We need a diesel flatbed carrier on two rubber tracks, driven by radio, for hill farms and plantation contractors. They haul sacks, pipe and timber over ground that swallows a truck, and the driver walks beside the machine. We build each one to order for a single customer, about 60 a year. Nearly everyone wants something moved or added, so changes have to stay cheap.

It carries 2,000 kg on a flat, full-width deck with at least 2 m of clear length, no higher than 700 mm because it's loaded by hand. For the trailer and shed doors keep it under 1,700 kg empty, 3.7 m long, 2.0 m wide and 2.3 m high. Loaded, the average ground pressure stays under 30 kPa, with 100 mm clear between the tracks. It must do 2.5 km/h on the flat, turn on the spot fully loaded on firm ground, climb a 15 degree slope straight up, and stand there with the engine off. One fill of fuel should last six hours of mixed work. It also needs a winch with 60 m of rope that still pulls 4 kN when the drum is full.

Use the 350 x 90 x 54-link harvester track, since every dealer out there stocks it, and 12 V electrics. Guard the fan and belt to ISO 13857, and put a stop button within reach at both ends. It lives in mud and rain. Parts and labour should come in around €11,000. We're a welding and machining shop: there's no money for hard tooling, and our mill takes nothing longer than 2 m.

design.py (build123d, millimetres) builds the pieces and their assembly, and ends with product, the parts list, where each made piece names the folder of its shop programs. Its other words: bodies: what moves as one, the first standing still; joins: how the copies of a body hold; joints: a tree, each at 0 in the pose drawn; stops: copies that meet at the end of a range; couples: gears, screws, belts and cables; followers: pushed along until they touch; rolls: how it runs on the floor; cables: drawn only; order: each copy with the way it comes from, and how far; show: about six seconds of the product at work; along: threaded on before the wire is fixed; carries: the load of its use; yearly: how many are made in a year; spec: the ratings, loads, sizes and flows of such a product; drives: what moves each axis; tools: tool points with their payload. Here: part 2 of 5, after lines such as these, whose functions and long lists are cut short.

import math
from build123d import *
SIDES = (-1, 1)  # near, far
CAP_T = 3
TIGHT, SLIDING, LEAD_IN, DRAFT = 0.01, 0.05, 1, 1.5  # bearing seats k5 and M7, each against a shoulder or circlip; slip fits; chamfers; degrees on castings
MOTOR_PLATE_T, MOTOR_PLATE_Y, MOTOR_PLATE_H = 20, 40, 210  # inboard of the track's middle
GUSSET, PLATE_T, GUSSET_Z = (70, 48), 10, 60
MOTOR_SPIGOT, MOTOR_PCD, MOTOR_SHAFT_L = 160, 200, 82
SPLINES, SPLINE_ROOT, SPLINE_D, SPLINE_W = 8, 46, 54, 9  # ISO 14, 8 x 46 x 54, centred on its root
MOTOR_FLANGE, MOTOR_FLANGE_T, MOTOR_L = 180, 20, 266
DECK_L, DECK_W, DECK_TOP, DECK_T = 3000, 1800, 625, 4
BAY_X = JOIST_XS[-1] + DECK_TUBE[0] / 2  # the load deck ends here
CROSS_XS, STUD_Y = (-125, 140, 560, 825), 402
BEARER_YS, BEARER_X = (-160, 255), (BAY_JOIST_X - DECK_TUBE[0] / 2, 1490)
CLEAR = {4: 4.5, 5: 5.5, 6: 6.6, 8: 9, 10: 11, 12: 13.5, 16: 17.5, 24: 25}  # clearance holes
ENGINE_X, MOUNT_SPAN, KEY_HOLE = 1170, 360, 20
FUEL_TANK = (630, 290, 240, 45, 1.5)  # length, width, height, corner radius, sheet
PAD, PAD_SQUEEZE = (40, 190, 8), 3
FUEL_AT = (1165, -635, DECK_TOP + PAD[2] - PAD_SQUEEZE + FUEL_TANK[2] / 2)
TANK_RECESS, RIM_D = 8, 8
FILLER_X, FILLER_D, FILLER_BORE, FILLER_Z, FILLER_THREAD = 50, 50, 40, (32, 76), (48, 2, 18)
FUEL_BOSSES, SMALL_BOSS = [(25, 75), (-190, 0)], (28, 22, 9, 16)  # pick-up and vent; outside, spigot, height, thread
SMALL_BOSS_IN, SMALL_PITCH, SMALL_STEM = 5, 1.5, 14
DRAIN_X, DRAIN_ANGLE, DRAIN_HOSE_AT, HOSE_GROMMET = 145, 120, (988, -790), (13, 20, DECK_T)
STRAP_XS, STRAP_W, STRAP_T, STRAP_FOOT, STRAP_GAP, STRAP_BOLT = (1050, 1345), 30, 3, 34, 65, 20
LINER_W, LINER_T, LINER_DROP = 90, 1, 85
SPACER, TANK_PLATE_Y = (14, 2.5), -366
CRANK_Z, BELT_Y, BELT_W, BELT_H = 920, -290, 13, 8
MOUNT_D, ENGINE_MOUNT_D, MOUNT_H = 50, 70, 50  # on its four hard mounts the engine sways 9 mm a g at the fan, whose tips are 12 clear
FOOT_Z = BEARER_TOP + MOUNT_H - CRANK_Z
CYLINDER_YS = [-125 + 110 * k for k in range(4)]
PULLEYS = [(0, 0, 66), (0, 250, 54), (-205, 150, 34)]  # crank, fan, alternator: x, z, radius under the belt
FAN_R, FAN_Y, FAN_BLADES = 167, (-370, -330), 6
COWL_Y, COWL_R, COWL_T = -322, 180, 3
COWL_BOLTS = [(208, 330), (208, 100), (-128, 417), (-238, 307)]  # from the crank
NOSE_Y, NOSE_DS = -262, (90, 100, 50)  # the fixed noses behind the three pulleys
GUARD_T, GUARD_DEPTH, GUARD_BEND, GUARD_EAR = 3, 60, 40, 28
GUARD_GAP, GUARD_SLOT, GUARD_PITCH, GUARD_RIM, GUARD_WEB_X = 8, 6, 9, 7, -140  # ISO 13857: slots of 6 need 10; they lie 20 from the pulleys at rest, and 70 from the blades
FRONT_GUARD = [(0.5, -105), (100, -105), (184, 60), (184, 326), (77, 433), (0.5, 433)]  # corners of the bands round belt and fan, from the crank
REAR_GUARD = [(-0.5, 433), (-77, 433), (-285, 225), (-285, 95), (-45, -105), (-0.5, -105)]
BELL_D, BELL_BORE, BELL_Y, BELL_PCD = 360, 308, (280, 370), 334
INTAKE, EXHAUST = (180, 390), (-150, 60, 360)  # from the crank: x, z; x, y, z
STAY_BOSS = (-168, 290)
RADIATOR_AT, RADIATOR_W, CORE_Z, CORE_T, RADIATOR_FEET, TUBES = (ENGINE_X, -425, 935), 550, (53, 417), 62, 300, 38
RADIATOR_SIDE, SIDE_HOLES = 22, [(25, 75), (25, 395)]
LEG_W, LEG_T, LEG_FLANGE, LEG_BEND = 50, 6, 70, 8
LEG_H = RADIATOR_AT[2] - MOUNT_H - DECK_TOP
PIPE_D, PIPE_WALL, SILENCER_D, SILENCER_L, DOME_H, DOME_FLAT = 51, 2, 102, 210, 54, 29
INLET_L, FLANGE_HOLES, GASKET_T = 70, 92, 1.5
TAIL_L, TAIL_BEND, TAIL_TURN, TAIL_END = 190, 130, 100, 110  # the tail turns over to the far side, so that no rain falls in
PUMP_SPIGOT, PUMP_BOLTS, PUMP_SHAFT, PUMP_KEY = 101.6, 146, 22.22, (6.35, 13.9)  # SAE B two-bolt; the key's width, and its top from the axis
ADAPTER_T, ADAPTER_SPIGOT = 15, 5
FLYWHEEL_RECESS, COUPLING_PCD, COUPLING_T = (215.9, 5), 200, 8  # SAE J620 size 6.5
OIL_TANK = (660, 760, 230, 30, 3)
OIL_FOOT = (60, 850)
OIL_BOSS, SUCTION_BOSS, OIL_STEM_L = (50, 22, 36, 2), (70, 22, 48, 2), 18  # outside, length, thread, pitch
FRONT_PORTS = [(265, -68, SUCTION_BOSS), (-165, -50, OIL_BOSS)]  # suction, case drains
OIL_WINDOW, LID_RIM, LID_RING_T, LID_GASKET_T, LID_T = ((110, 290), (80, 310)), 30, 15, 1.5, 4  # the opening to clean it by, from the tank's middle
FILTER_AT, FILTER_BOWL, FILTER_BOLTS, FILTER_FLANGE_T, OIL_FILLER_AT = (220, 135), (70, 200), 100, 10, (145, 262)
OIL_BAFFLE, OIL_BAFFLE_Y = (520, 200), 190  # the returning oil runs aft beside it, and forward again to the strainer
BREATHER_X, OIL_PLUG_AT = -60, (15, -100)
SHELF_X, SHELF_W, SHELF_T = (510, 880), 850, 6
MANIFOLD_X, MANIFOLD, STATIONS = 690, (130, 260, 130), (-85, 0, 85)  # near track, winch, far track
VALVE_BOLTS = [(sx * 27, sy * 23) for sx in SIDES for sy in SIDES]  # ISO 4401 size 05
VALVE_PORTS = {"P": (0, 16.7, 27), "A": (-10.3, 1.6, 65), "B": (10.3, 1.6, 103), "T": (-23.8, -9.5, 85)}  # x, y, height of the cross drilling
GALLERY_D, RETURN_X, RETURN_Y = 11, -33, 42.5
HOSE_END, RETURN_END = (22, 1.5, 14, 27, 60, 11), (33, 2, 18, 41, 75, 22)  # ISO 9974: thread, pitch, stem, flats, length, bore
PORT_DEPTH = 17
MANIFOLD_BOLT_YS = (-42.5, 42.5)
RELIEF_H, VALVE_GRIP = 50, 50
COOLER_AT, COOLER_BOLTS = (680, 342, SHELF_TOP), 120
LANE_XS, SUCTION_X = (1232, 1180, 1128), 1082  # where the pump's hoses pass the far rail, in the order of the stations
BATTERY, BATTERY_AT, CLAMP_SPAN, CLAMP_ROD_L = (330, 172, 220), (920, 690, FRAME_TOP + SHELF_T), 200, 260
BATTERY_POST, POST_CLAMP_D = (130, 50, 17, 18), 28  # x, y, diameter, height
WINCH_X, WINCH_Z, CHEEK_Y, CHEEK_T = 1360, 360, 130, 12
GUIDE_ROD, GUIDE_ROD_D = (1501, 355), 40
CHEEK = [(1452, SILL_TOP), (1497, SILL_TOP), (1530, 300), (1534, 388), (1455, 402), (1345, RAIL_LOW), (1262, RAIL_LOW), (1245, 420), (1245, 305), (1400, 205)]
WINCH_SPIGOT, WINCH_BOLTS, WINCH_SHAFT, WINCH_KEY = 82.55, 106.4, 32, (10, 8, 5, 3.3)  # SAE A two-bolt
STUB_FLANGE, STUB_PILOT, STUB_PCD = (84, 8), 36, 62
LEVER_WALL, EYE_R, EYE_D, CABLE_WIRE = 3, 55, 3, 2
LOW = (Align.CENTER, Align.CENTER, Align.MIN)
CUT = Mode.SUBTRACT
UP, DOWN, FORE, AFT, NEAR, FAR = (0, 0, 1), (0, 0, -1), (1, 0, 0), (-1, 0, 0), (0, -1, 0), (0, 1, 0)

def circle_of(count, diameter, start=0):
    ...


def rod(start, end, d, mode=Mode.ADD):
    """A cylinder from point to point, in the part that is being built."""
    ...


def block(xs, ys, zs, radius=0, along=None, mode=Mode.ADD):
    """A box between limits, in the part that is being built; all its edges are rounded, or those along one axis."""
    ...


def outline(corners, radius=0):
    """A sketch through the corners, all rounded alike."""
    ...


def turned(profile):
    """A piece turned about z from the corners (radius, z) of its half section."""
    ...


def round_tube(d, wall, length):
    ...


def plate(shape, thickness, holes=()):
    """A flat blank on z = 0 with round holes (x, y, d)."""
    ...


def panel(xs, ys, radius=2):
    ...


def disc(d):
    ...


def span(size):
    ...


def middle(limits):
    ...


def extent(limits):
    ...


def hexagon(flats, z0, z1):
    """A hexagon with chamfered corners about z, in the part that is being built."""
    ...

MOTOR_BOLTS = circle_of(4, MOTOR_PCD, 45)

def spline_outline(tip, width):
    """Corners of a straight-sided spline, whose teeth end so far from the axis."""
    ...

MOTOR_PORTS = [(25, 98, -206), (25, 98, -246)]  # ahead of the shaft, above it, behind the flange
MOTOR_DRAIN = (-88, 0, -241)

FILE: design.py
# The travel motors
def travel_motor(hand):
    """Case of an orbital motor with its brake, and the counterbalance block on top. z = 0 is the flange's face; hand turns the ports to the front."""
    with BuildPart() as motor:
        block(span(MOTOR_FLANGE), span(MOTOR_FLANGE), (-MOTOR_FLANGE_T, 0), 22, Axis.Z)
        rod((0, 0, 0), (0, 0, 10), MOTOR_SPIGOT - SLIDING)
        rod((0, 0, 0), (0, 0, -105), 156)  # bearings and brake
        block(span(150), span(150), (-181, -105), 30, Axis.Z)  # star and roller ring
        block(span(140), span(140), (-MOTOR_L, -181), 22, Axis.Z)  # valve housing
        for x, y in circle_of(4, 148, 45):
            rod((x, y, -MOTOR_L), (x, y, -MOTOR_L - 10), 22)
        block((-45, 45), (70, 98), (-MOTOR_L, -186), 3)
        for x, y, z in MOTOR_PORTS:
            rod((hand * x, y, z), (hand * x, y - PORT_DEPTH, z), HOSE_END[0], CUT)
        rod((0, 0, MOTOR_DRAIN[2]), (hand * MOTOR_DRAIN[0], *MOTOR_DRAIN[1:]), 17)
        rod((0, 0, 10), (0, 0, -100), 70.2, CUT)
        for x, y in MOTOR_BOLTS:
            rod((x, y, 0), (x, y, -MOTOR_FLANGE_T), 18, CUT)
    return motor.part


def make_near_motor():
    return travel_motor(1)


def make_far_motor():
    return travel_motor(-1)


def make_motor_shaft():
    """Splined, with an M16 hole in its end."""
    end, r = MOTOR_PLATE_T + MOTOR_SHAFT_L, SPLINE_ROOT / 2
    with BuildPart() as shaft:
        extrude(Plane.XY.offset(MOTOR_PLATE_T) * outline(spline_outline((SPLINE_D - 0.8) / 2, SPLINE_W - SLIDING)), MOTOR_SHAFT_L - 2, dir=UP)
        add(turned([(0, -100), (35, -100), (35, MOTOR_PLATE_T), (r, MOTOR_PLATE_T), (r, end - 1), (r - 1, end), (0, end)]))
        rod((0, 0, end), (0, 0, end - 38), 16, CUT)
    return shaft.part


ELBOW_RISE, ELBOW_BEND, ELBOW_REACH = 50, 26, 85


def make_motor_elbow():
    """Adapter, swivel nut, swept pipe and crimped ferrule; it rises along z, and the hose leaves along x."""
    screw, _, stem, flats, length, bore = HOSE_END
    with BuildPart() as elbow:
        with BuildLine() as line:
            FilletPolyline((0, 0, 0), (0, 0, ELBOW_RISE), (ELBOW_REACH, 0, ELBOW_RISE), radius=ELBOW_BEND)
        with BuildSketch():
            Circle(bore / 2 + 3)
        sweep(path=line.wire())
        rod((0, 0, 0), (0, 0, -stem), screw)
        hexagon(flats, 0, 7)
        hexagon(flats, 9, 22)
        rod((ELBOW_REACH - length / 2, 0, ELBOW_RISE), (ELBOW_REACH, 0, ELBOW_RISE), flats - 1)
    return elbow.part


# ---------------------------------------------------------------- fuel tank

def tank_shell(tank):
    """One sheet rolled at four corners about x, and welded along its floor."""
    length, w, h, radius, t = tank
    with BuildPart() as shell:
        with BuildSketch(Plane.YZ):
            RectangleRounded(w, h, radius)
            RectangleRounded(w - 2 * t, h - 2 * t, radius - t, mode=CUT)
        extrude(amount=length / 2, both=True)
    return shell.part


def tank_end(tank, ports=()):
    _, w, h, radius, t = tank
    return plate(panel(span(w - 2 * t - 0.2), span(h - 2 * t - 0.2), radius - t), t, [(y, z, boss[0] + 0.2) for y, z, boss in ports])


FILLER = Location((FILLER_X, FUEL_TANK[3] - FUEL_TANK[1] / 2, FUEL_TANK[2] / 2 - FUEL_TANK[3]), (45, 0, 0))  # through the upper near corner

DRAIN = Location((DRAIN_X, FUEL_TANK[3] - FUEL_TANK[1] / 2, FUEL_TANK[3] - FUEL_TANK[2] / 2), (DRAIN_ANGLE, 0, 0))  # through the lower one


def make_fuel_tank_shell():
    with BuildPart() as shell:
        add(tank_shell(FUEL_TANK))
        with Locations(FILLER):
            Cylinder(FILLER_D / 2, FILLER_Z[1], align=LOW, mode=CUT)
        with Locations(DRAIN):
            Cylinder(SMALL_BOSS[1] / 2 + 0.1, FILLER_Z[1], align=LOW, mode=CUT)
        for x, y in FUEL_BOSSES:
            rod((x, y, 0), (x, y, FUEL_TANK[2]), SMALL_BOSS[1] + 0.2, CUT)
    return shell.part


def make_fuel_tank_end():
    return tank_end(FUEL_TANK)


def make_tank_rim():
    """A hoop of wire welded on each raw edge of the shell."""
    _, w, h, radius, _ = FUEL_TANK
    with BuildPart() as rim:
        path = panel(span(w), span(h), radius).wire()
        with BuildSketch(Plane(path @ 0, z_dir=path % 0)):
            Circle(RIM_D / 2)
        sweep(path=path)
    return rim.part


FILLER_STEP = FILLER_Z[1] - FILLER_THREAD[2] - 4
FILLER_OUTSIDE = [(FILLER_THREAD[0] / 2 - 1.5, FILLER_Z[1]), (FILLER_THREAD[0] / 2, FILLER_Z[1] - 1.5), (FILLER_THREAD[0] / 2, FILLER_STEP), (FILLER_D / 2 - 0.1, FILLER_STEP), (FILLER_D / 2 - 0.1, FILLER_Z[0])]


def make_filler_neck():
    return turned([*FILLER_OUTSIDE, *[(FILLER_BORE / 2, z) for z in FILLER_Z]])


def make_filler_cap():
    """Locking cap, with its key in it."""
    low, top = FILLER_Z[1] - 16, FILLER_Z[1] + 16
    with BuildPart() as cap:
        add(turned([(FILLER_THREAD[0] / 2, low), (40, low), (40, low + 10), (35, low + 14), (33, top - 4), (28, top), (11, top), (11, top + 5), (0, top + 5), (0, FILLER_Z[1]), (FILLER_THREAD[0] / 2, FILLER_Z[1])]))
        block(span(8), span(2), (top, top + 14))
        rod((0, -1, top + 24), (0, 1, top + 24), 24)
        rod((0, -1, top + 28), (0, 1, top + 28), 7, CUT)
    return cap.part


def make_small_boss():
    outer, spigot, height, screw = SMALL_BOSS
    return turned([(screw / 2, -SMALL_BOSS_IN), (spigot / 2, -SMALL_BOSS_IN), (spigot / 2, 0), (outer / 2, 0), (outer / 2, height - 0.5), (outer / 2 - 0.5, height), (screw / 2, height)])


PICKUP_TAILS = [(42, y, 14) for y in (-8, 8)]


def make_fuel_pickup():
    """Feed and return tails on one dip pipe, which ends 9 above the floor."""
    with BuildPart() as pickup:
        rod((0, 0, 0), (0, 0, -SMALL_STEM), SMALL_BOSS[3])
        rod((0, 0, 0), (0, 0, -FUEL_TANK[2]), 8)
        hexagon(24, 0, 6)
        block(span(22), span(28), (6, 22), 3)
        for x, y, z in PICKUP_TAILS:
            rod((0, y, z), (x, y, z), 9)
    return pickup.part


DRAIN_TAIL = (-30, 0, 10)


def make_drain_cock():
    with BuildPart() as cock:
        rod((0, 0, 0), (0, 0, -SMALL_STEM), SMALL_BOSS[3])
        rod((0, 0, 0), (0, 0, 16), 22)
        hexagon(14, 16, 21)
        rod((0, 0, DRAIN_TAIL[2]), DRAIN_TAIL, 9)
    return cock.part


def make_tank_vent():
    with BuildPart() as vent:
        rod((0, 0, 0), (0, 0, -SMALL_STEM), SMALL_BOSS[3])
        hexagon(24, 0, 8)
        rod((0, 0, 0), (0, 0, 26), 8)
        Hole(2)
    return vent.part


STRAP_TOP = FUEL_AT[2] + FUEL_TANK[2] / 2 + LINER_T - DECK_TOP
STRAP_HALF, STRAP_R = FUEL_TANK[1] / 2 + LINER_T, FUEL_TANK[3] + LINER_T


def make_strap_liner():
    """Lies over the tank's roof and shoulders, under a strap."""
    _, w, h, radius, _ = FUEL_TANK
    with BuildPart() as liner:
        with BuildSketch(Plane.YZ):
            RectangleRounded(w + 2 * LINER_T, h + 2 * LINER_T, STRAP_R)
            RectangleRounded(w, h, radius, mode=CUT)
            add(panel(span(2 * w), (h / 2 - LINER_DROP, h), 0), mode=Mode.INTERSECT)
        extrude(amount=LINER_W / 2, both=True)
    return liner.part


def make_tank_strap():
    """Across the tank along x. The far foot lies on the deck; a long bolt draws the near one down."""
    half, t = STRAP_HALF, STRAP_T
    with BuildPart() as strap:
        with BuildSketch(Plane.XZ) as side:
            Polygon((-half - t - STRAP_FOOT, STRAP_GAP), (-half, STRAP_GAP), (-half, STRAP_TOP), (half, STRAP_TOP), (half, 0), (half + t + STRAP_FOOT, 0), (half + t + STRAP_FOOT, t),
                    (half + t, t), (half + t, STRAP_TOP + t), (-half - t, STRAP_TOP + t), (-half - t, STRAP_GAP + t), (-half - t - STRAP_FOOT, STRAP_GAP + t), align=None)
            for x, high, radius in ((half, True, STRAP_R), (half + t, True, STRAP_R + t), (half, False, 2 * t), (half + t, False, t)):
                fillet([v for v in side.vertices() if abs(abs(v.X) - x) < 0.01 and (v.Y > STRAP_TOP - 1 if high else v.Y < STRAP_GAP + 2 * t)], radius)
        extrude(amount=STRAP_W / 2, both=True)
        with GridLocations(2 * (half + t + STRAP_BOLT), 0, 2, 1):
            Hole(CLEAR[8] / 2)
    return strap.part


def make_strap_spacer():
    """The strap's foot comes down on it when the pad is squeezed."""
    return round_tube(*SPACER, STRAP_GAP)


def make_tank_pad():
    return plate(panel(span(PAD[0]), span(PAD[1])), PAD[2])


STRAP_BOLT_YS = [FUEL_AT[1] + s * (STRAP_HALF + STRAP_T + STRAP_BOLT) for s in SIDES]


def make_tank_plate():
    """The deck runs on to the front under the fuel tank."""
    return plate(panel((BAY_X + 1, DECK_L / 2), (-DECK_W / 2, TANK_PLATE_Y)), DECK_T, [(x, y, CLEAR[8]) for x in STRAP_XS for y in STRAP_BOLT_YS] + [(*DRAIN_HOSE_AT, HOSE_GROMMET[1])])


# ---------------------------------------------------------------- oil tank and its fittings

def make_oil_tank_shell():
    with BuildPart() as shell:
        add(tank_shell(OIL_TANK))
        rod((BREATHER_X, 0, 0), (BREATHER_X, 0, OIL_TANK[2]), SMALL_BOSS[1] + 0.2, CUT)
        rod((*OIL_PLUG_AT, 0), (*OIL_PLUG_AT, -OIL_TANK[2]), SMALL_BOSS[1] + 0.2, CUT)
        extrude(panel(*OIL_WINDOW, 10), OIL_TANK[2], dir=UP, mode=CUT)
    return shell.part


def make_oil_tank_front():
    return tank_end(OIL_TANK, FRONT_PORTS)


def make_oil_tank_rear():
    return tank_end(OIL_TANK)


def make_oil_baffle():
    """From the front wall aft. Its notch lets the last of the oil through to the drain."""
    length, h = OIL_BAFFLE
    return plate(outline([(-length, 0), (-20, 0), (0, 20), (0, h), (-length, h)]), OIL_TANK[4])


LID_SIDES = [(low - LID_RIM, high + LID_RIM) for low, high in OIL_WINDOW]
LID_BOLTS = [(middle(OIL_WINDOW[0]) + i * (extent(OIL_WINDOW[0]) + LID_RIM) / 6, middle(OIL_WINDOW[1]) + j * (extent(OIL_WINDOW[1]) + LID_RIM) / 6)
             for i in (-3, -1, 1, 3) for j in (-3, -1, 1, 3) if 3 in (abs(i), abs(j))]
LID_THREAD_L, LID_DRILL_L = 9, 11
FILTER_HOLES = [(FILTER_AT[0] + s * FILTER_BOLTS / 2, FILTER_AT[1]) for s in SIDES]


def lid_frame():
    return panel(*LID_SIDES, 15) - panel(*OIL_WINDOW, 10)


def make_lid_ring():
    """Welded round the opening. Its holes are blind, so that no oil creeps up the threads."""
    with BuildPart() as ring:
        extrude(lid_frame(), LID_RING_T, dir=UP)
        add([facing((x, y, LID_RING_T), DOWN) * drilling(5, LID_DRILL_L, 6, LID_THREAD_L) for x, y in LID_BOLTS], mode=CUT)
    return ring.part


def make_lid_gasket():
    return plate(lid_frame(), LID_GASKET_T, [(x, y, CLEAR[6]) for x, y in LID_BOLTS])


def make_oil_tank_lid():
    holes = [(x, y, CLEAR[6]) for x, y in LID_BOLTS] + [(x, y, CLEAR[8]) for x, y in FILTER_HOLES]
    return plate(panel(*LID_SIDES, 15), LID_T, [*holes, (*FILTER_AT, FILTER_BOWL[0] + 1), (*OIL_FILLER_AT, OIL_BOSS[0] + 0.2)])


def make_oil_tank_foot():
    return plate(panel(span(OIL_FOOT[0]), span(OIL_FOOT[1]), 5), PLATE_T, [(0, s * STUD_Y, CLEAR[10]) for s in SIDES])


def weld_boss(outer, length, screw, _):
    return turned([(screw / 2, -length), (outer / 2, -length), (outer / 2, -1), (outer / 2 - 1, 0), (screw / 2, 0)])


def make_oil_boss():
    return weld_boss(*OIL_BOSS)


def make_suction_boss():
    return weld_boss(*SUCTION_BOSS)


def oil_fitting(boss=OIL_BOSS):
    """The threaded stem and hexagon that the large fittings of the oil tank have, in the part that is being built."""
    rod((0, 0, 0), (0, 0, -OIL_STEM_L), boss[2])
    hexagon(boss[2] + 10, 0, 12)


SUCTION_TAIL = (0, 0, 60)


def make_suction_strainer():
    with BuildPart() as strainer:
        oil_fitting(SUCTION_BOSS)
        rod((0, 0, 0), (0, 0, -200), 44)
        rod((0, 0, 0), SUCTION_TAIL, 39)
        rod((0, 0, -195), SUCTION_TAIL, 34, CUT)
    return strainer.part


def make_breather():
    with BuildPart() as breather:
        rod((0, 0, 0), (0, 0, -SMALL_STEM), SMALL_BOSS[3])
        hexagon(24, 0, 8)
        add(turned([(0, 8), (20, 8), (20, 36), (16, 40), (0, 40)]))
        rod((0, 0, -SMALL_STEM), (0, 0, 30), 9, CUT)
    return breather.part


FILTER_INLET = (0, 72, 38)


def make_return_filter():
    """Its flange fixes the way that the inlet points. The bowl lets the oil out under the surface, and the element lifts out under the cap."""
    d, depth = FILTER_BOWL
    with BuildPart() as unit:
        with BuildSketch():
            SlotCenterToCenter(FILTER_BOLTS, 24)
        extrude(amount=FILTER_FLANGE_T)
        add(turned([(0, -depth), (16, -depth), (16, 40 - depth), (d / 2, 50 - depth), (d / 2, 0), (40, 0), (40, 60), (43, 60), (43, 72), (0, 72)]))
        hexagon(30, 72, 82)
        rod((0, 0, FILTER_INLET[2]), FILTER_INLET, 30)
        with GridLocations(FILTER_BOLTS, 0, 2, 1):
            Hole(CLEAR[8] / 2)
    return unit.part


DRAIN_TAILS = [(x, 0, 40) for x in (-10, 10)]


def make_drain_fitting():
    with BuildPart() as fitting:
        oil_fitting()
        for x, y, z in DRAIN_TAILS:
            rod((x, y, 0), (x, y, z), 14)
            rod((x, y, -OIL_STEM_L), (x, y, z), 6, CUT)
    return fitting.part


def make_oil_plug():
    with BuildPart() as plug:
        rod((0, 0, 0), (0, 0, -SMALL_STEM), SMALL_BOSS[3])
        hexagon(24, 0, 9)
    return plug.part


def make_oil_filler():
    """An upright plug whose dipstick reaches 40 under the level of 90 litres."""
    with BuildPart() as filler:
        oil_fitting()
        rod((0, 0, 0), (0, 0, -115), 6)
    return filler.part


# ---------------------------------------------------------------- valve shelf, oil cooler and battery

def make_shelf():
    holes = [(x, s * STUD_Y, CLEAR[10]) for x in CROSS_XS[2:] for s in SIDES] + [(MANIFOLD_X, y, CLEAR[10]) for y in MANIFOLD_BOLT_YS]
    holes += [(COOLER_AT[0] + s * COOLER_BOLTS / 2, COOLER_AT[1], CLEAR[10]) for s in SIDES]
    return plate(panel(SHELF_X, span(SHELF_W), 10), SHELF_T, holes)


def port_bore(end, depth):
    """Drill, depth, thread and its depth for a hose end."""
    screw, pitch, stem, *_ = end
    return screw - pitch, depth, screw, stem + 2 * pitch


def manifold_bores():
    """Every drilling of the manifold: mouth, direction, drill, depth, thread and its depth."""
    w, length, h = MANIFOLD
    return_z = VALVE_PORTS["T"][2]
    bores = [((0, y, 0), UP, 8.5, 28, 10, 23) for y in MANIFOLD_BOLT_YS]
    bores += [((RETURN_X, end * length / 2, return_z), (0, -end, 0), *port_bore(HOSE_END, length / 2 + 2)) for end in SIDES]
    bores += [((-w / 2, RETURN_Y, return_z), FORE, *port_bore(RETURN_END, w / 2 + RETURN_X - 2))]
    for station in STATIONS:
        bores += [((x, station + y, h), DOWN, 5, 17, 6, 13) for x, y in VALVE_BOLTS]
        for name, (x, y, z) in VALVE_PORTS.items():
            bores += [((x, station + y, h), DOWN, GALLERY_D, h - z + 3, 0, 0)]
            if name != "T":
                mouth = (w / 2, station + y, z)
                bores += [(mouth, AFT, *port_bore(HOSE_END, 20)), (mouth, AFT, GALLERY_D, w / 2 - x + 1, 0, 0)]
    return bores


def drill_angle(d):
    """Drills over 25 have a flat end."""
    return 180 if d > 25 else 118


def drilling(d, depth, screw, screw_depth):
    mouth = [(screw / 2, 0), (screw / 2, screw_depth), (d / 2, screw_depth)] if screw else [(d / 2, 0)]
    return turned([(0, 0), *mouth, (d / 2, depth), (0, depth + d / 2 / math.tan(math.radians(drill_angle(d) / 2)))])


def make_manifold():
    """Three stations. P, A and B open to the front; the three T ports meet in one gallery, which is plugged at its ends and opens to the rear."""
    with BuildPart() as manifold:
        Box(*MANIFOLD, align=LOW)
        add([Plane(mouth, z_dir=way) * drilling(*sizes) for mouth, way, *sizes in manifold_bores()], mode=CUT)
    return manifold.part


def make_gallery_plug():
    screw, _, stem, collar, *_ = HOSE_END
    with BuildPart() as plug:
        rod((0, 0, 0), (0, 0, -stem), screw)
        rod((0, 0, 0), (0, 0, 5), collar)
        with BuildSketch(Plane.XY.offset(5)):
            RegularPolygon(5, 6, major_radius=False)
        extrude(amount=-10, mode=CUT)
    return plug.part


def make_relief_valve():
    with BuildPart() as valve:
        block(span(110), span(70), (0, RELIEF_H), 3, Axis.Z)
        rod((0, 0, RELIEF_H / 2), (95, 0, RELIEF_H / 2), 28)
        rod((0, 0, RELIEF_H / 2), (118, 0, RELIEF_H / 2), 12)  # setting screw
        rod((0, 0, RELIEF_H / 2), (-90, 0, RELIEF_H / 2), 17)  # test point for a gauge
        with Locations(*VALVE_BOLTS):
            Hole(CLEAR[6] / 2)
        with Locations(*[port[:2] for port in VALVE_PORTS.values()]):
            Hole(GALLERY_D / 2)
    return valve.part


VALVE_LEAD = (62, 0, 92)


def make_valve_body():
    with BuildPart() as valve:
        block(span(114), span(70), (0, 78), 5, Axis.X)
        block(span(96), span(32), (78, 106), 3)  # terminal box
        rod((0, 0, VALVE_LEAD[2]), VALVE_LEAD, 16)
        for x, y in VALVE_BOLTS:
            rod((x, y, 0), (x, y, 78), CLEAR[6], CUT)
            rod((x, y, VALVE_GRIP), (x, y, 78), 11, CUT)
        for x, y, *_ in VALVE_PORTS.values():
            rod((x, y, 0), (x, y, 30), GALLERY_D, CUT)
    return valve.part


def make_valve_coil():
    return turned([(0, 0), (31, 0), (31, 68), (28, 72), (20, 72), (20, 88), (8, 88), (8, 85), (0, 85)])


def make_hose_end(screw, _, stem, flats, length, bore):
    """Adapter, swivel nut and crimped ferrule."""
    with BuildPart() as end:
        rod((0, 0, 0), (0, 0, -stem), screw)
        hexagon(flats, 0, 9)
        hexagon(flats, 12, length / 2 - 2)
        rod((0, 0, 0), (0, 0, length), screw - 2)
        rod((0, 0, length / 2 + 1), (0, 0, length), flats - 1)
        Hole(bore / 2)
    return end.part


COOLER_PORTS, COOLER_LEAD = [(-160, 0, z) for z in (130, 206)], (35, 62, 115)  # in, out


def make_oil_cooler():
    with BuildPart() as cooler:
        block(span(260), span(64), (0, 230), 4, Axis.Z)
        with Locations((0, -32, 115)):
            with GridLocations(14, 0, 14, 1):
                Box(7, 10, 190, mode=CUT)
        rod((0, 0, 115), (0, 52, 115), 200)  # fan cowl
        rod((0, 36, 115), (0, 52, 115), 188, CUT)
        rod((0, 30, 115), (0, 74, 115), 70)
        for x, y, z in COOLER_PORTS:
            rod((0, y, z), (x, y, z), 40)
        for s in SIDES:
            rod((s * COOLER_BOLTS / 2, 0, 0), (s * COOLER_BOLTS / 2, 0, 23), 10, CUT)
    return cooler.part


def make_battery():
    length, w, h = BATTERY
    x, y, d, post = BATTERY_POST
    with BuildPart() as battery:
        block(span(length - 6), span(w - 6), (0, h - 20), 6, Axis.Z)
        block(span(length), span(w), (h - 20, h), 8, Axis.Z)
        for s in SIDES:
            rod((x, s * y, h), (x, s * y, h + post), d)
        with Locations((-90, 0, h)):
            with GridLocations(44, 60, 3, 2):
                Cylinder(11, 8)
    return battery.part


MAIN_LUG, BOARD_LUG, KEY_LUG = (45, 0, 11), (45, -18, 22), (45, 18, 22)  # from the foot of a post


def make_fuse_block():
    """Covers the positive post and its clamp."""
    with BuildPart() as fuses:
        block((-70, 32), span(56), (0, 32), 4, Axis.Z)
        block((-52, -40), span(36), (28, 50), 3)  # isolator
        for (x, y, z), d in ((MAIN_LUG, 14), (BOARD_LUG, 7), (KEY_LUG, 7)):
            rod((0, y, z), (x, y, z), d)
        rod((0, 0, 0), (0, 0, BATTERY_POST[3]), POST_CLAMP_D, CUT)
    return fuses.part


def make_fuse_clamp():
    return round_tube(POST_CLAMP_D, (POST_CLAMP_D - BATTERY_POST[2]) / 2, BATTERY_POST[3])


def make_earth_clamp():
    with BuildPart() as clamp:
        rod((0, 0, 0), (0, 0, BATTERY_POST[3]), POST_CLAMP_D)
        block((-26, 0), span(16), (2, 16))
        rod((-20, -14, 9), (-20, 14, 9), 10)  # pinch bolt
        rod((0, *MAIN_LUG[1:]), MAIN_LUG, 13)
        Hole(BATTERY_POST[2] / 2)
    return clamp.part


def make_battery_tray():
    return plate(panel((BATTERY_AT[1] - DECK_W / 2 + 5, BATTERY[0] / 2 + 20), span(CLAMP_SPAN + 30), 10), SHELF_T, [(0, s * CLAMP_SPAN / 2, CLEAR[8]) for s in SIDES])


def make_battery_frame():
    """Welded on the tray; the battery's foot stands in it."""
    length, w, _ = BATTERY
    return plate(panel(span(length + 14), span(w + 14), 5) - panel(span(length - 5.4), span(w - 5.4), 6), SHELF_T)


def make_battery_clamp():
    return plate(panel(span(30), span(CLAMP_SPAN + 30), 5), SHELF_T, [(0, s * CLAMP_SPAN / 2, CLEAR[8]) for s in SIDES])


# ---------------------------------------------------------------- engine (origin on the crankshaft)

def make_mount_plate(d):
    """One of the two tapped plates of a rubber mount."""
    return turned([(5, 0), (d / 2 - 0.3, 0), (d / 2 - 0.3, 2.5), (7.8, 2.5), (7.8, 15), (0, 15), (0, 14), (5, 14)])


def make_mount_rubber(d):
    r = d / 2
    return turned([(7.8, 2.5), (r, 2.5), (r, MOUNT_H - 2.5), (7.8, MOUNT_H - 2.5), (7.8, MOUNT_H - 15), (0, MOUNT_H - 15), (0, 15), (7.8, 15)])


def crosswise(corners, ys, radius=0, mode=Mode.ADD):
    """A prism along y from corners (x, z), in the part that is being built."""
    extrude(Plane.XZ.offset(-ys[0]) * outline(corners, radius), extent(ys), dir=FAR, mode=mode)


def lengthwise(corners, xs, radius=0):
    """A prism along x from corners (y, z), in the part that is being built."""
    extrude(Plane.YZ.offset(xs[0]) * outline(corners, radius), extent(xs), dir=FORE)


ENGINE_FEET = [(s * MOUNT_SPAN / 2, y) for y in BEARER_YS for s in SIDES]
BELL_BOLTS = circle_of(8, BELL_PCD, 22.5)
WATER_IN, WATER_OUT = (125, -233, PULLEYS[1][1]), (0, -275, 458)
OIL_SENDER, HEAT_SENDER, EARTH_STUD = (150, 150, 20), (50, -215, 440), (-150, -60, -30)

def make_engine_block():
    """Crankcase, head, sump, timing case, water pump, flywheel housing and feet."""
    fan_z = PULLEYS[1][1]
    with BuildPart() as engine:
        crosswise([(-130, -70), (130, -70), (130, 50), (100, 110), (100, 268), (-100, 268), (-100, 110), (-130, 50)], (-200, BELL_Y[0]))
        block(span(194), (-187, 267), (260, 280))
        block(span(200), (-190, 270), (272, 352), 8, Axis.Z)
        block(span(230), (-180, 260), (-212, -40), 25)
        block(span(276), (-196, 276), (-78, -66))
        for y in CYLINDER_YS:
            block(span(272), (y + 50, y + 60), (-66, 46))
        crosswise([(-110, -66), (110, -66), (215, 130), (215, 262), (-90, 262)], (-215, -200), 20)
        block((100, 215), (-200, -160), (130, 262), 14, Axis.Y)
        rod((0, -200, 0), (0, NOSE_Y, 0), NOSE_DS[0])
        rod((0, -200, fan_z), (0, NOSE_Y, fan_z), NOSE_DS[1])
        rod((0, WATER_IN[1], fan_z), WATER_IN, 36)
        block(span(60), (-235, -185), (300, 350), 6)
        rod((0, -215, 320), (0, -215, 484), 54)  # thermostat
        rod((0, -215, WATER_OUT[2]), WATER_OUT, 36)
        rod((0, *HEAT_SENDER[1:]), HEAT_SENDER, 16)
        rod((100, *OIL_SENDER[1:]), OIL_SENDER, 22)
        rod((-100, *EARTH_STUD[1:]), EARTH_STUD, 14)
        rod((0, BELL_Y[0], 0), (0, BELL_Y[1], 0), BELL_D)
        rod((-180, BELL_Y[0], -5), (-180, BELL_Y[0] + 40, -5), 104)
        for x, y in ENGINE_FEET:
            s = math.copysign(1, x)
            block(sorted((s * 110, x + s * 28)), (y - 36, y + 22), (FOOT_Z, FOOT_Z + PLATE_T))
            crosswise([(s * 110, FOOT_Z), (x + s * 28, FOOT_Z), (x + s * 28, FOOT_Z + 20), (s * 136, -70), (s * 110, -70)], (y - 36, y - 24))
            rod((x, y, FOOT_Z), (x, y, FOOT_Z + PLATE_T), CLEAR[10], CUT)
        block((110, 232), (-32, 32), (10, 38), 8, Axis.Z)  # oil filter head
        rod((223, 0, -5), (223, 0, 14), 92)
        rod((223, 0, 0), (223, 0, 42), 60)
        y, z = STAY_BOSS
        block((190, 206), (y - 12, y + 8), (250, z + 12))
        rod((190, y, z), (RADIATOR_W / 2, y, z), 22)
        rod((RADIATOR_W / 2 - 20, y, z), (RADIATOR_W / 2, y, z), 8, CUT)
        rod((0, NOSE_Y, 0), (0, BELL_Y[1], 0), 50.2, CUT)
        rod((0, BELL_Y[0] + 10, 0), (0, BELL_Y[1], 0), BELL_BORE, CUT)
        rod((0, NOSE_Y, fan_z), (0, -205, fan_z), 20.2, CUT)
        for x, z in BELL_BOLTS:
            rod((x, BELL_Y[1] - 24, z), (x, BELL_Y[1], z), 10, CUT)
    return engine.part


def pulley(radius):
    """A grooved pulley about y in the belt's plane, in the part that is being built."""
    rod((0, BELT_Y - 11, 0), (0, BELT_Y + 11, 0), 2 * radius)
    for s in SIDES:
        rod((0, BELT_Y + s * (BELT_W / 2 + 0.3), 0), (0, BELT_Y + s * 11, 0), 2 * (radius + BELT_H))


FLYWHEEL_Y, COUPLING_BOLTS = (BELL_Y[0] + 12, BELL_Y[0] + 48), circle_of(6, COUPLING_PCD)
COUPLING_Y = FLYWHEEL_Y[1] - FLYWHEEL_RECESS[1]


def make_crankshaft():
    """With its pulley and flywheel; the throws are left undrawn."""
    with BuildPart() as crank:
        rod((0, BELT_Y - 20, 0), (0, FLYWHEEL_Y[1], 0), 50)
        rod((0, BELT_Y, 0), (0, NOSE_Y - 1, 0), 70)
        pulley(PULLEYS[0][2])
        rod((0, FLYWHEEL_Y[0], 0), (0, FLYWHEEL_Y[1], 0), BELL_BORE - 4)
        rod((0, COUPLING_Y, 0), (0, FLYWHEEL_Y[1], 0), FLYWHEEL_RECESS[0], CUT)
        for x, z in COUPLING_BOLTS:
            rod((x, COUPLING_Y - 18, z), (x, COUPLING_Y, z), 8, CUT)
    return crank.part


def make_fan():
    with BuildPart() as fan:
        rod((0, -206, 0), (0, BELT_Y, 0), 20)
        rod((0, NOSE_Y - 1, 0), (0, FAN_Y[1], 0), 50)
        pulley(PULLEYS[1][2])
        rod((0, FAN_Y[0], 0), (0, FAN_Y[1], 0), 110)
        blade = Pos(0, middle(FAN_Y), 0) * Rot(0, 0, 25) * Rot(90, 0, 0) * plate(outline([(-22, 40), (22, 40), (44, FAN_R - 5), (-44, FAN_R - 5)], 12), 3)
        add([Rot(0, 360 * k / FAN_BLADES, 0) * blade for k in range(FAN_BLADES)])
    return fan.part


ALTERNATOR_LEAD = (PULLEYS[2][0], -105, PULLEYS[2][1] - 30)


def make_alternator():
    x, z, _ = PULLEYS[2]
    with BuildPart() as alternator:
        rod((x, -250, z), (x, -120, z), 124)
        fillet(alternator.edges().filter_by(GeomType.CIRCLE), 16)
        rod((x, -205, z), (x, -175, z), 132)
        rod((x, NOSE_Y, z), (x, -240, z), NOSE_DS[2])
        block((x, -100), (-196, -140), (z - 16, z + 16))
        rod((x, -125, ALTERNATOR_LEAD[2]), ALTERNATOR_LEAD, 14)
        for a, b in circle_of(10, 76):
            rod((x + a, -250, z + b), (x + a, -238, z + b), 14, CUT)
        rod((x, NOSE_Y, z), (x, -140, z), 17.2, CUT)
    return alternator.part


def make_alternator_rotor():
    with BuildPart() as rotor:
        rod((0, BELT_Y - 18, 0), (0, -141, 0), 17)
        rod((0, BELT_Y, 0), (0, NOSE_Y - 1, 0), 30)
        pulley(PULLEYS[2][2])
    return rotor.part


def belt_loop(grow):
    """The outline that is tangent to the three pulleys, grown by so much."""
    circles = [(Vector(x, z), r + grow) for x, z, r in PULLEYS]
    corners = []
    for (a, ra), (b, rb) in zip(circles, circles[1:] + circles[:1]):
        normal = (b - a).normalized().rotate(Axis.Z, -math.degrees(math.acos((ra - rb) / (b - a).length)))
        corners += [a + normal * ra, b + normal * rb]
    with BuildSketch() as loop:
        with BuildLine():
            for k in (0, 2, 4):
                run = Line(corners[k], corners[k + 1])
                TangentArc(corners[k + 1], corners[(k + 2) % 6], tangent=run % 1)
        make_face()
    return loop.sketch


def make_fan_belt():
    with BuildPart() as belt:
        extrude(Plane.XZ.offset(-BELT_Y) * (belt_loop(BELT_H) - belt_loop(0)), BELT_W / 2, both=True)
    return belt.part


INJECTORS = [(86, y, 392) for y in CYLINDER_YS]


def make_rocker_cover():
    with BuildPart() as cover:
        block((-62, 64), (-176, 256), (330, 428), 20)
        block((-70, 72), (-182, 262), (352, 360), 12, Axis.Z)
        block(span(300), span(600), (300, 352), mode=CUT)
        rod((20, -120, 420), (20, -120, 452), 48)  # oil filler
        for x, y, z in INJECTORS:
            rod((0, y, 420), (0, y, 436), 16)
            rod((x, y, 352), (x, y, z), 18)
            block((66, x), (y - 8, y + 8), (352, 359))
    return cover.part


def make_intake_manifold():
    x, z = INTAKE
    with BuildPart() as intake:
        rod((x, -170, z), (x, 228, z), 60)
        fillet(intake.edges().filter_by(GeomType.CIRCLE), 14)
        block((100, 114), (-165, 245), (285, 345), 8, Axis.X)
        for y in CYLINDER_YS:
            rod((108, y - 22, 316), (x, y - 22, z), 34)
        rod((x, 0, z), (x, 0, z + 48), 54)
        block((0, 100), span(600), (200, 500), mode=CUT)
    return intake.part


def make_cleaner_clamp():
    return turned([(0, 0), (30, 0), (32, 3), (32, 23), (30, 26), (0, 26)])


def make_air_cleaner():
    return turned([(0, 0), (36, 0), (40, 12), (104, 12), (111, 19), (111, 78), (118, 78), (118, 86), (104, 93), (40, 100), (9, 100), (9, 108), (0, 108)])


def make_exhaust_manifold():
    x, y, top = EXHAUST
    with BuildPart() as manifold:
        rod((x, -150, 305), (x, 228, 305), 56)
        fillet(manifold.edges().filter_by(GeomType.CIRCLE), 18)
        for at in CYLINDER_YS:
            rod((x, at, 305), (-108, at, 305), 40)
            block((-110, -100), (at - 34, at + 34), (282, 328), 8, Axis.X)
        rod((x, y, 305), (x, y, top - 6), 52)
        block((x - 34, x + 34), (y - 60, y + 60), (top - 16, top), 26, Axis.Z)
        rod((x, y, 305), (x, y, top), 42, CUT)
        for s in SIDES:
            rod((x, y + s * FLANGE_HOLES / 2, top - 16), (x, y + s * FLANGE_HOLES / 2, top), 10, CUT)
    return manifold.part


DELIVERY_VALVES = [(160, -120 + 45 * k, 278) for k in range(4)]
FUEL_IN, FUEL_BACK, STOP_SOLENOID, THROTTLE_ARM = (222, -60, 112), (240, -135, 205), (165, 205, 160), (215, 152, 145)
THROTTLE_STOP_Z = 85  # the bracket in which the throttle cable's sheath ends


def make_injection_pump():
    """In-line pump with its lift pump, governor, stop solenoid and filter head."""
    with BuildPart() as pump:
        block((122, 204), (-160, 70), (140, 250), 12, Axis.Y)
        block((204, 209), (-120, 40), (200, 238), 6, Axis.X)
        block((112, 210), (70, 160), (125, 262), 22)
        for x, y, z in DELIVERY_VALVES:
            rod((x, y, 240), (x, y, z), 20)
            rod((200, y, 219), (215, y, 219), 12)
        block((195, 240), (-84, -36), (140, 182), 6)
        rod((222, -60, 225), FUEL_IN, 16)
        rod((190, *FUEL_BACK[1:]), FUEL_BACK, 12)
        rod((165, 150, 160), STOP_SOLENOID, 44)
        x, y, z = THROTTLE_ARM
        rod((200, y - 40, z + 5), (x, y - 40, z + 5), 12)
        block((x - 3, x + 3), (y - 46, y + 5), (z, z + 10))  # governor arm, 40 long; its spring draws it up to idle
        block((186, 192), (y - 22, y + 12), (THROTTLE_STOP_Z, 150))
        block((186, x + 9), (y - 22, y + 12), (THROTTLE_STOP_Z, THROTTLE_STOP_Z + 6))
        rod((x, y, THROTTLE_STOP_Z), (x, y, THROTTLE_STOP_Z + 6), CABLE_WIRE + 1, CUT)
        block((200, 262), (55, 105), (185, 212), 10, Axis.Z)
    return pump.part


def make_fuel_filter():
    return turned([(0, -88), (22, -88), (30, -80), (30, -6), (32, -6), (32, 0), (0, 0)])


def make_oil_filter():
    return turned([(0, -108), (34, -108), (45, -103), (50, -92), (50, -8), (52, -8), (52, 0), (0, 0)])


STARTER_LEAD = (-180, 135, 66)


def make_starter():
    with BuildPart() as starter:
        rod((-184, 85, -5), (-184, BELL_Y[0], -5), 90)
        fillet(starter.edges().group_by(Axis.Y)[0], 12)
        rod((-180, 150, 60), (-180, BELL_Y[0] - 10, 60), 54)
        rod((-180, 160, STARTER_LEAD[2]), STARTER_LEAD, 14)
    return starter.part


def make_header_tank():
    with BuildPart() as tank:
        with BuildSketch(Plane.XZ):
            with BuildLine():
                Polyline((0, 612), (0, 470), (100, 470), (124, 492), (124, 520))
                ThreePointArc((124, 520), (92, 582), (0, 612))
            make_face()
        revolve(axis=Axis.Z)
        rod((0, 0, 320), (0, 0, 480), 30)
        block((-15, 80), (-12, 6), (312, 340))
    return tank.part


POD_X, POD_LEAD = (70, 205), (140, 300, 400)
POD = [(250, 420), (335, 395), (530, 430), (305, 560), (250, 560)]


def make_gauge_pod():
    """Key and three gauges on a sloping face, under a rain lid."""
    face = Plane((middle(POD_X), *[middle(v) for v in zip(POD[2], POD[3])]), x_dir=FORE, z_dir=(0, POD[3][1] - POD[2][1], POD[2][0] - POD[3][0]))
    with BuildPart() as pod:
        lengthwise(POD, POD_X, 4)
        lengthwise([(244, 556), (304, 556), (578, 452), (586, 472), (308, 574), (244, 574)], (POD_X[0] - 6, POD_X[1] + 6))
        with Locations(face):
            with Locations((-32, 45), (32, 45), (-32, 100)):
                Cylinder(26, 12)
            with Locations((32, 100)):
                Cylinder(14, 24)
        rod(POD_LEAD, (*POD_LEAD[:2], 420), 20)
    return pod.part


def make_pod_post():
    with BuildPart() as post:
        block((178, 206), (222, 250), (190, 350))
        block((178, 206), (236, 250), (340, 450))
        block((100, 206), (222, 250), (190, 204))
        block((170, 200), (218, 242), (204, 450), mode=CUT)
    return post.part


# ---------------------------------------------------------------- radiator (origin under its middle)

HALF_W = RADIATOR_W / 2
TOP_STUB, LOW_STUB = (0, 60, CRANK_Z + WATER_OUT[2] - RADIATOR_AT[2]), (232, 58, 30)


def make_radiator_core():
    with BuildPart() as core:
        block(span(RADIATOR_W - 2 * RADIATOR_SIDE), span(CORE_T), CORE_Z)
    return core.part


def make_radiator_tubes():
    """The bright edges of the flat tubes, between the header plates."""
    width, front = RADIATOR_W - 2 * RADIATOR_SIDE, -CORE_T / 2
    with BuildPart() as tubes:
        with BuildSketch(Plane.XZ.offset(-front)):
            with Locations((0, middle(CORE_Z))):
                Rectangle(width, extent(CORE_Z))
                with GridLocations(width / TUBES, 0, TUBES, 1):
                    Rectangle(width / TUBES - 3.5, extent(CORE_Z) - 6, mode=CUT)
        extrude(amount=3)
    return tubes.part


GUARD_BOLTS = [(s * (HALF_W - 11), CORE_Z[0] + z) for s in SIDES for z in (62, 205, 312)]


def make_radiator_guard():
    with BuildPart() as guard:
        with BuildSketch(Plane.XZ.offset(38)):
            with Locations((0, middle(CORE_Z))):
                Rectangle(RADIATOR_W - 6, extent(CORE_Z) - 4)
                with GridLocations(0, 36, 1, 10):
                    Rectangle(RADIATOR_W - 38, 33, mode=CUT)
        extrude(amount=3)
    return guard.part


def make_guard_screw():
    return turned([(0, 0), (9, 0), (9, 1.5), (6, 1.5), (6, 4), (4, 6), (0, 6)])


def make_radiator_side():
    """A side channel, the same way up at both ends; z runs upward along the core."""
    with BuildPart() as side:
        block(span(RADIATOR_SIDE), (-38, 45), CORE_Z, 3, Axis.Z)
        for y, z in SIDE_HOLES:
            rod((-RADIATOR_SIDE, y, z), (RADIATOR_SIDE, y, z), 8, CUT)
    return side.part


def make_top_tank():
    low = CORE_Z[1]
    with BuildPart() as tank:
        crosswise([(-HALF_W, low), (HALF_W, low), (HALF_W - 6, low + 26), (HALF_W - 45, low + 54), (45 - HALF_W, low + 54), (6 - HALF_W, low + 26)], (-38, 38))
        fillet([e for e in tank.edges() if e.center().Z > low + 1], 9)
        block(span(RADIATOR_W + 4), (-42, 42), (low, low + 6))
        for x in (-150, -95, 60, 115):
            block((x - 7, x + 7), (-40, 40), (low + 1, low + 56), 10, Axis.X)
        rod((-25, 0, low + 40), (-25, 0, low + 76), 44)
        rod((-25, 0, low + 74), (-25, 0, low + 86), 60)  # pressure cap
        rod((0, 0, TOP_STUB[2]), TOP_STUB, 36)
    return tank.part


def tank_belly(grow=0):
    """Corners of the bottom tank, with its underside so much further out."""
    half = [(45, 30 - grow), (85, 4 - grow), (HALF_W - 40, 4 - grow), (HALF_W - 4 + grow, 30 - grow / 2), (HALF_W - 3 + grow, CORE_Z[0])]
    return half + [(-x, z) for x, z in reversed(half)]


def make_radiator_cradle():
    """A shallow channel that runs from side to side under the bottom tank."""
    with BuildPart() as cradle:
        crosswise(tank_belly(3), (-41, 41))
        crosswise(tank_belly(), (-38, 38), mode=CUT)
        crosswise(tank_belly(-6), (-41, 41), mode=CUT)
        rod((LOW_STUB[0], 0, LOW_STUB[2]), LOW_STUB, 36, CUT)
        with GridLocations(RADIATOR_FEET, 0, 2, 1):
            Hole(28)
    return cradle.part


def make_bottom_tank():
    top = CORE_Z[0]
    with BuildPart() as tank:
        crosswise(tank_belly(), (-38, 38))
        fillet([e for e in tank.edges() if e.center().Z < top - 1], 7)
        for x in (-130, 130):
            block((x - 5, x + 5), (-40, 40), (12, top), 3, Axis.Z)
        rod((LOW_STUB[0], 0, LOW_STUB[2]), LOW_STUB, 34)
        for s in SIDES:
            x = s * RADIATOR_FEET / 2
            rod((x, 0, 0), (x, 0, 10), 56)
            rod((x, 0, 0), (x, 0, -12), 10)
    return tank.part


COWL_POSTS = [(x, z + CRANK_Z - RADIATOR_AT[2]) for x, z in COWL_BOLTS]
COWL_Z, COWL_BACK = CRANK_Z + PULLEYS[1][1] - RADIATOR_AT[2], COWL_Y - RADIATOR_AT[1]


def make_fan_shroud():
    back = CORE_T / 2
    with BuildPart() as shroud:
        block(span(RADIATOR_W - 2 * RADIATOR_SIDE - 2), (back, back + 22), (CORE_Z[0] + 1, CORE_Z[1] - 1))
        block(span(RADIATOR_W - 2 * RADIATOR_SIDE - 8), (back, back + 19), (CORE_Z[0] + 4, CORE_Z[1] - 4), mode=CUT)
        rod((0, back + 19, COWL_Z), (0, COWL_BACK, COWL_Z), 2 * COWL_R)
        for x, z in COWL_POSTS:
            rod((x, back + 19, z), (x, COWL_BACK, z), 20)
            rod((x, COWL_BACK - 14, z), (x, COWL_BACK, z), 6, CUT)
        rod((0, back + 10, COWL_Z), (0, COWL_BACK, COWL_Z), 2 * (COWL_R - COWL_T), CUT)
    return shroud.part


def band_line(corners):
    with BuildLine() as line:
        FilletPolyline(*corners, radius=GUARD_BEND)
    return line.wire()


def band_face(corners):
    with BuildSketch() as shape:
        with BuildLine():
            add(band_line(corners))
            Line(corners[-1], corners[0])
        make_face()
    return shape.sketch


# The guard is a cage in two halves, each of a flange, a band and a grille, drawn in the plane of the crank (x, z)
def guard_plate(corners):
    """The flange, which leaves the cowl's mouth open."""
    fan, bolts = PULLEYS[1][:2], [(x, z) for x, z in COWL_BOLTS if x * corners[0][0] > 0]
    with BuildSketch() as shape:
        add(band_face(corners))
        for bolt in bolts:
            SlotCenterPoint((Vector(bolt) * 3 + Vector(fan)) / 4, bolt, GUARD_EAR)
        with Locations(fan):
            Circle(COWL_R - COWL_T, mode=CUT)
        add(panel(sorted((corners[0][0], math.copysign(RADIATOR_W, corners[0][0]))), span(2 * RADIATOR_W), 0), mode=Mode.INTERSECT)
    return plate(shape.sketch, GUARD_T, [(x, z, CLEAR[6]) for x, z in bolts])


def guard_openings(grow):
    """Where the three noses pass the grilles, and the channel by which the rear grille slides past the alternator's."""
    x, z, _ = PULLEYS[2]
    with BuildSketch() as openings:
        for (a, b, _), d in zip(PULLEYS, NOSE_DS):
            with Locations((a, b)):
                Circle(d / 2 + GUARD_GAP + grow)
        with Locations((x, z)):
            Rectangle(-x - 0.5, NOSE_DS[2] + 2 * (GUARD_GAP + grow), align=(Align.MIN, Align.CENTER))
    return openings.sketch


def grille_slots(field):
    """Level slots whose middle lines fill the field."""
    rows = [Edge.make_line((-RADIATOR_W, z), (RADIATOR_W, z)) for z in range(-93, 430, GUARD_PITCH)]
    with BuildSketch() as slots:
        for run in (field & Wire([row]) for row in rows):
            for line in run.edges() if run else []:
                if line.length > GUARD_SLOT:
                    with Locations(line.center()):
                        SlotCenterToCenter(line.length, GUARD_SLOT)
    return slots.sketch


def guard_grille(corners):
    """Closes the cage on the engine's side. Its slots and gaps leave 0.09 m2 open in both halves, against 0.1 in the cowl's mouth."""
    edge, face = GUARD_RIM + GUARD_SLOT / 2, band_face(corners)
    web = panel([GUARD_WEB_X + end for end in span(GUARD_SLOT + 2 * GUARD_T)], span(2 * RADIATOR_W), 0)
    return face - guard_openings(0) - grille_slots(offset(face, -edge) - guard_openings(edge) - web)


def guard_band(corners):
    """Stands on the flange, round the belt and the fan's stream."""
    with BuildPart() as band:
        with BuildSketch():
            make_face(band_line(corners).offset_2d(GUARD_T, side=Side.LEFT, closed=True).edges())
        extrude(amount=GUARD_DEPTH, dir=DOWN)
    return band.part


def make_front_guard():
    return guard_plate(FRONT_GUARD)


def make_rear_guard():
    return guard_plate(REAR_GUARD)


def make_front_grille():
    """Its tongue fills the rear grille's channel."""
    x, z, _ = PULLEYS[2]
    r = NOSE_DS[2] / 2 + GUARD_GAP
    tongue = panel((x + r / 2, GUARD_T), (z - r + 1, z + r - 1), 0) - Pos(x, z) * disc(2 * r)
    return plate(guard_grille(FRONT_GUARD) + tongue, GUARD_T)


def make_rear_grille():
    return plate(guard_grille(REAR_GUARD), GUARD_T)


def make_front_band():
    return guard_band(FRONT_GUARD)


def make_rear_band():
    return guard_band(REAR_GUARD)


def make_radiator_leg():
    """Stands on its edge; the mount sits on its flange, over the origin."""
    back = LEG_FLANGE - MOUNT_D / 2
    with BuildPart() as leg:
        with BuildSketch(Plane.YZ) as side:
            Polygon((back, -LEG_H), (back, 0), (back - LEG_FLANGE, 0), (back - LEG_FLANGE, -LEG_T), (back - LEG_T, -LEG_T), (back - LEG_T, -LEG_H), align=None)
            fillet(side.vertices().sort_by_distance((back - LEG_T, -LEG_T))[0], LEG_BEND)
            fillet(side.vertices().sort_by_distance((back, 0))[0], LEG_BEND + LEG_T)
        extrude(amount=LEG_W / 2, both=True)
        Hole(CLEAR[10] / 2)
    return leg.part


STAY_ENDS = [(RADIATOR_AT[1] + SIDE_HOLES[1][0], RADIATOR_AT[2] + SIDE_HOLES[1][1]), (STAY_BOSS[0], CRANK_Z + STAY_BOSS[1])]
PROP_BOLT = (RADIATOR_AT[1] + SIDE_HOLES[0][0], RADIATOR_AT[2] + SIDE_HOLES[0][1])


def make_radiator_stay():
    length = math.dist(*STAY_ENDS)
    with BuildSketch() as shape:
        SlotCenterPoint((length / 2, 0), (0, 0), 30)
        SlotCenterPoint((length / 2, 0), (40, 0), 12, mode=CUT)
    return plate(shape.sketch, CAP_T, [(0, 0, CLEAR[8]), (length, 0, CLEAR[8])])


def make_radiator_prop():
    return plate(panel(span(36), (DECK_TOP - PROP_BOLT[1], 18)), LEG_T, [(0, -50 * k, CLEAR[8]) for k in range(4)])


# ---------------------------------------------------------------- exhaust

def exhaust_flange(thickness):
    with BuildSketch() as shape:
        RectangleRounded(68, 120, 26)
    return plate(shape.sketch, thickness, [(0, 0, PIPE_D - 2 * PIPE_WALL)] + [(0, s * FLANGE_HOLES / 2, CLEAR[10]) for s in SIDES])


def make_exhaust_flange():
    return exhaust_flange(PLATE_T)


def make_exhaust_gasket():
    return exhaust_flange(GASKET_T)


def make_inlet_pipe():
    return round_tube(PIPE_D, PIPE_WALL, INLET_L)


def tail_line():
    """The tail pipe's middle line, drawn flat and then stood up."""
    with BuildLine() as line:
        Line((0, 0), (0, TAIL_L))
        bend = JernArc((0, TAIL_L), (0, 1), TAIL_BEND, -TAIL_TURN)
        Line(bend @ 1, bend @ 1 + (bend % 1) * TAIL_END)
    return Plane.YZ * line.wire()


def make_tail_pipe():
    path = tail_line()
    with BuildPart() as pipe:
        with BuildSketch():
            Circle(PIPE_D / 2)
            Circle(PIPE_D / 2 - PIPE_WALL, mode=CUT)
        sweep(path=path)
    return pipe.part


def make_silencer_shell():
    return round_tube(SILENCER_D, PIPE_WALL, SILENCER_L)


def dome_inside():
    """The inside of a silencer end: a flat, a small corner, and a long shoulder that ends upright."""
    rim = SILENCER_D / 2 - PIPE_WALL
    with BuildLine() as line:
        Line((PIPE_D / 2 - PIPE_WALL, PIPE_WALL), (DOME_FLAT, PIPE_WALL))
        corner = JernArc((DOME_FLAT, PIPE_WALL), (1, 0), 6, 45)
        shoulder = JernArc(corner @ 1, corner % 1, (rim - (corner @ 1).X) / (1 - math.cos(math.radians(45))), 45)
        Line(shoulder @ 1, (rim, DOME_H))
    return Wire(line.edges())


def make_silencer_end():
    inside = dome_inside()
    with BuildPart() as dome:
        with BuildSketch(Plane.XZ):
            make_face(inside.offset_2d(PIPE_WALL, side=Side.RIGHT, closed=True).edges())
        revolve(axis=Axis.Z)
    return dome.part


def make_baffle():
    return plate(disc(SILENCER_D - 2 * PIPE_WALL - 0.2), PIPE_WALL, [(x, y, 16) for x, y in circle_of(8, 68)])


# ---------------------------------------------------------------- pump (z runs along the crankshaft, from the adapter's outer face)

ADAPTER_HOLES = [(0, 0, PUMP_SPIGOT)] + [(x, y, CLEAR[10]) for x, y in BELL_BOLTS] + [(x, y, 12) for x, y in circle_of(2, PUMP_BOLTS)]


def make_pump_adapter():
    """z runs from its outer face to the spigot, which centres it in the flywheel housing and is cut in one set-up with the pump's bore."""
    with BuildPart() as adapter:
        add(plate(disc(BELL_D), ADAPTER_T + ADAPTER_SPIGOT, ADAPTER_HOLES))
        with BuildSketch(Plane.XY.offset(ADAPTER_T)):
            Circle(BELL_D / 2)
            Circle((BELL_BORE - SLIDING) / 2, mode=CUT)
        extrude(amount=ADAPTER_SPIGOT, mode=CUT)
    return adapter.part


COUPLING_L, COUPLING_HUB, COUPLING_TEETH = 28, (64, 43), (18, 4, 7)  # the hub's diameter and length; count, width and twice the height of the teeth


def coupling_teeth(play):
    count, width, depth = COUPLING_TEETH
    with BuildSketch() as teeth:
        Circle(COUPLING_HUB[0] / 2 + play)
        with PolarLocations(COUPLING_HUB[0] / 2, count):
            Rectangle(depth + 2 * play, width + 2 * play)
    return teeth.sketch


def make_coupling():
    """A nylon flange, centred in the flywheel's recess. The hub's crowned teeth rock and slide in it."""
    r = (FLYWHEEL_RECESS[0] - SLIDING) / 2
    with BuildPart() as coupling:
        add(turned([(0, 0), (r, 0), (r, COUPLING_T), (52, COUPLING_T), (48, COUPLING_L), (0, COUPLING_L)]))
        extrude(coupling_teeth(SLIDING), COUPLING_L, mode=CUT)
        with Locations(*COUPLING_BOLTS):
            Hole(CLEAR[8] / 2)
    return coupling.part


def make_coupling_hub():
    with BuildPart() as hub:
        extrude(coupling_teeth(0), COUPLING_L - COUPLING_T)
        Cylinder(COUPLING_HUB[0] / 2, COUPLING_HUB[1], align=LOW)
        Hole((PUMP_SHAFT + 0.03) / 2)
        block((0, PUMP_KEY[1] + 0.3), span(PUMP_KEY[0] + 0.03), (0, COUPLING_HUB[1]), mode=CUT)
    return hub.part


PUMP_PORTS = [(SUCTION_X - ENGINE_X, 75, 82), (82, 75, 82), (82, 75, 262), (82, 75, 172)]  # suction, then in the order of the stations; they point along +y, which is down
PUMP_L, PUMP_GEAR_D, PUMP_GEARS = 300, 52, [(62, 102), (152, 192), (255, 268)]


def make_pump():
    with BuildPart() as pump:
        with BuildSketch():
            SlotCenterToCenter(PUMP_BOLTS, 36)
            Circle(62)
        extrude(amount=14)
        rod((0, 0, 0), (0, 0, -9), PUMP_SPIGOT - SLIDING)
        block(span(100), span(128), (14, PUMP_L), 30, Axis.Z)
        for low, high in PUMP_GEARS:
            block(span(108), span(136), (low - 18, high + 18), 32, Axis.Z)
        for x, y in ((-28, -44), (28, -44), (-28, 44), (28, 44)):
            rod((x, y, PUMP_L), (x, y, PUMP_L + 8), 17)
        for (x, y, z), d in zip(PUMP_PORTS, (50, 28, 28, 28)):
            rod((0, 0, z), (x, 0, z), d - 2)
            with Locations((x, 0, z)):
                Sphere(d / 2 + 1)
            rod((x, 0, z), (x, y, z), d - 1)
        rod((0, 0, -9), (0, 0, PUMP_L - 14), PUMP_SHAFT + 0.2, CUT)
        for low, high in PUMP_GEARS:
            rod((0, 0, low - 0.05), (0, 0, high + 0.05), PUMP_GEAR_D + 0.2, CUT)
        for x, y in circle_of(2, PUMP_BOLTS):
            rod((x, y, 0), (x, y, 14), 14, CUT)
    return pump.part


def make_pump_shaft():
    with BuildPart() as shaft:
        rod((0, 0, -52), (0, 0, PUMP_L - 15), PUMP_SHAFT)
        block((6, PUMP_KEY[1]), span(PUMP_KEY[0]), (-50, -12))
        for low, high in PUMP_GEARS:
            rod((0, 0, low), (0, 0, high), PUMP_GEAR_D)
    return shaft.part


# ---------------------------------------------------------------- winch (z runs along the drum, from its middle toward the motor)

def cheek(holes):
    """The two are welded in on a mandrel through both bores."""
    return plate(outline([(x - WINCH_X, z - WINCH_Z) for x, z in CHEEK], 4), CHEEK_T, [(GUIDE_ROD[0] - WINCH_X, GUIDE_ROD[1] - WINCH_Z, GUIDE_ROD_D + 0.2), *holes])


STUB_BOLTS = circle_of(3, STUB_PCD, 60)


def make_motor_cheek():
    return cheek([(0, 0, WINCH_SPIGOT)] + [(x, y, 12) for x, y in circle_of(2, WINCH_BOLTS)])
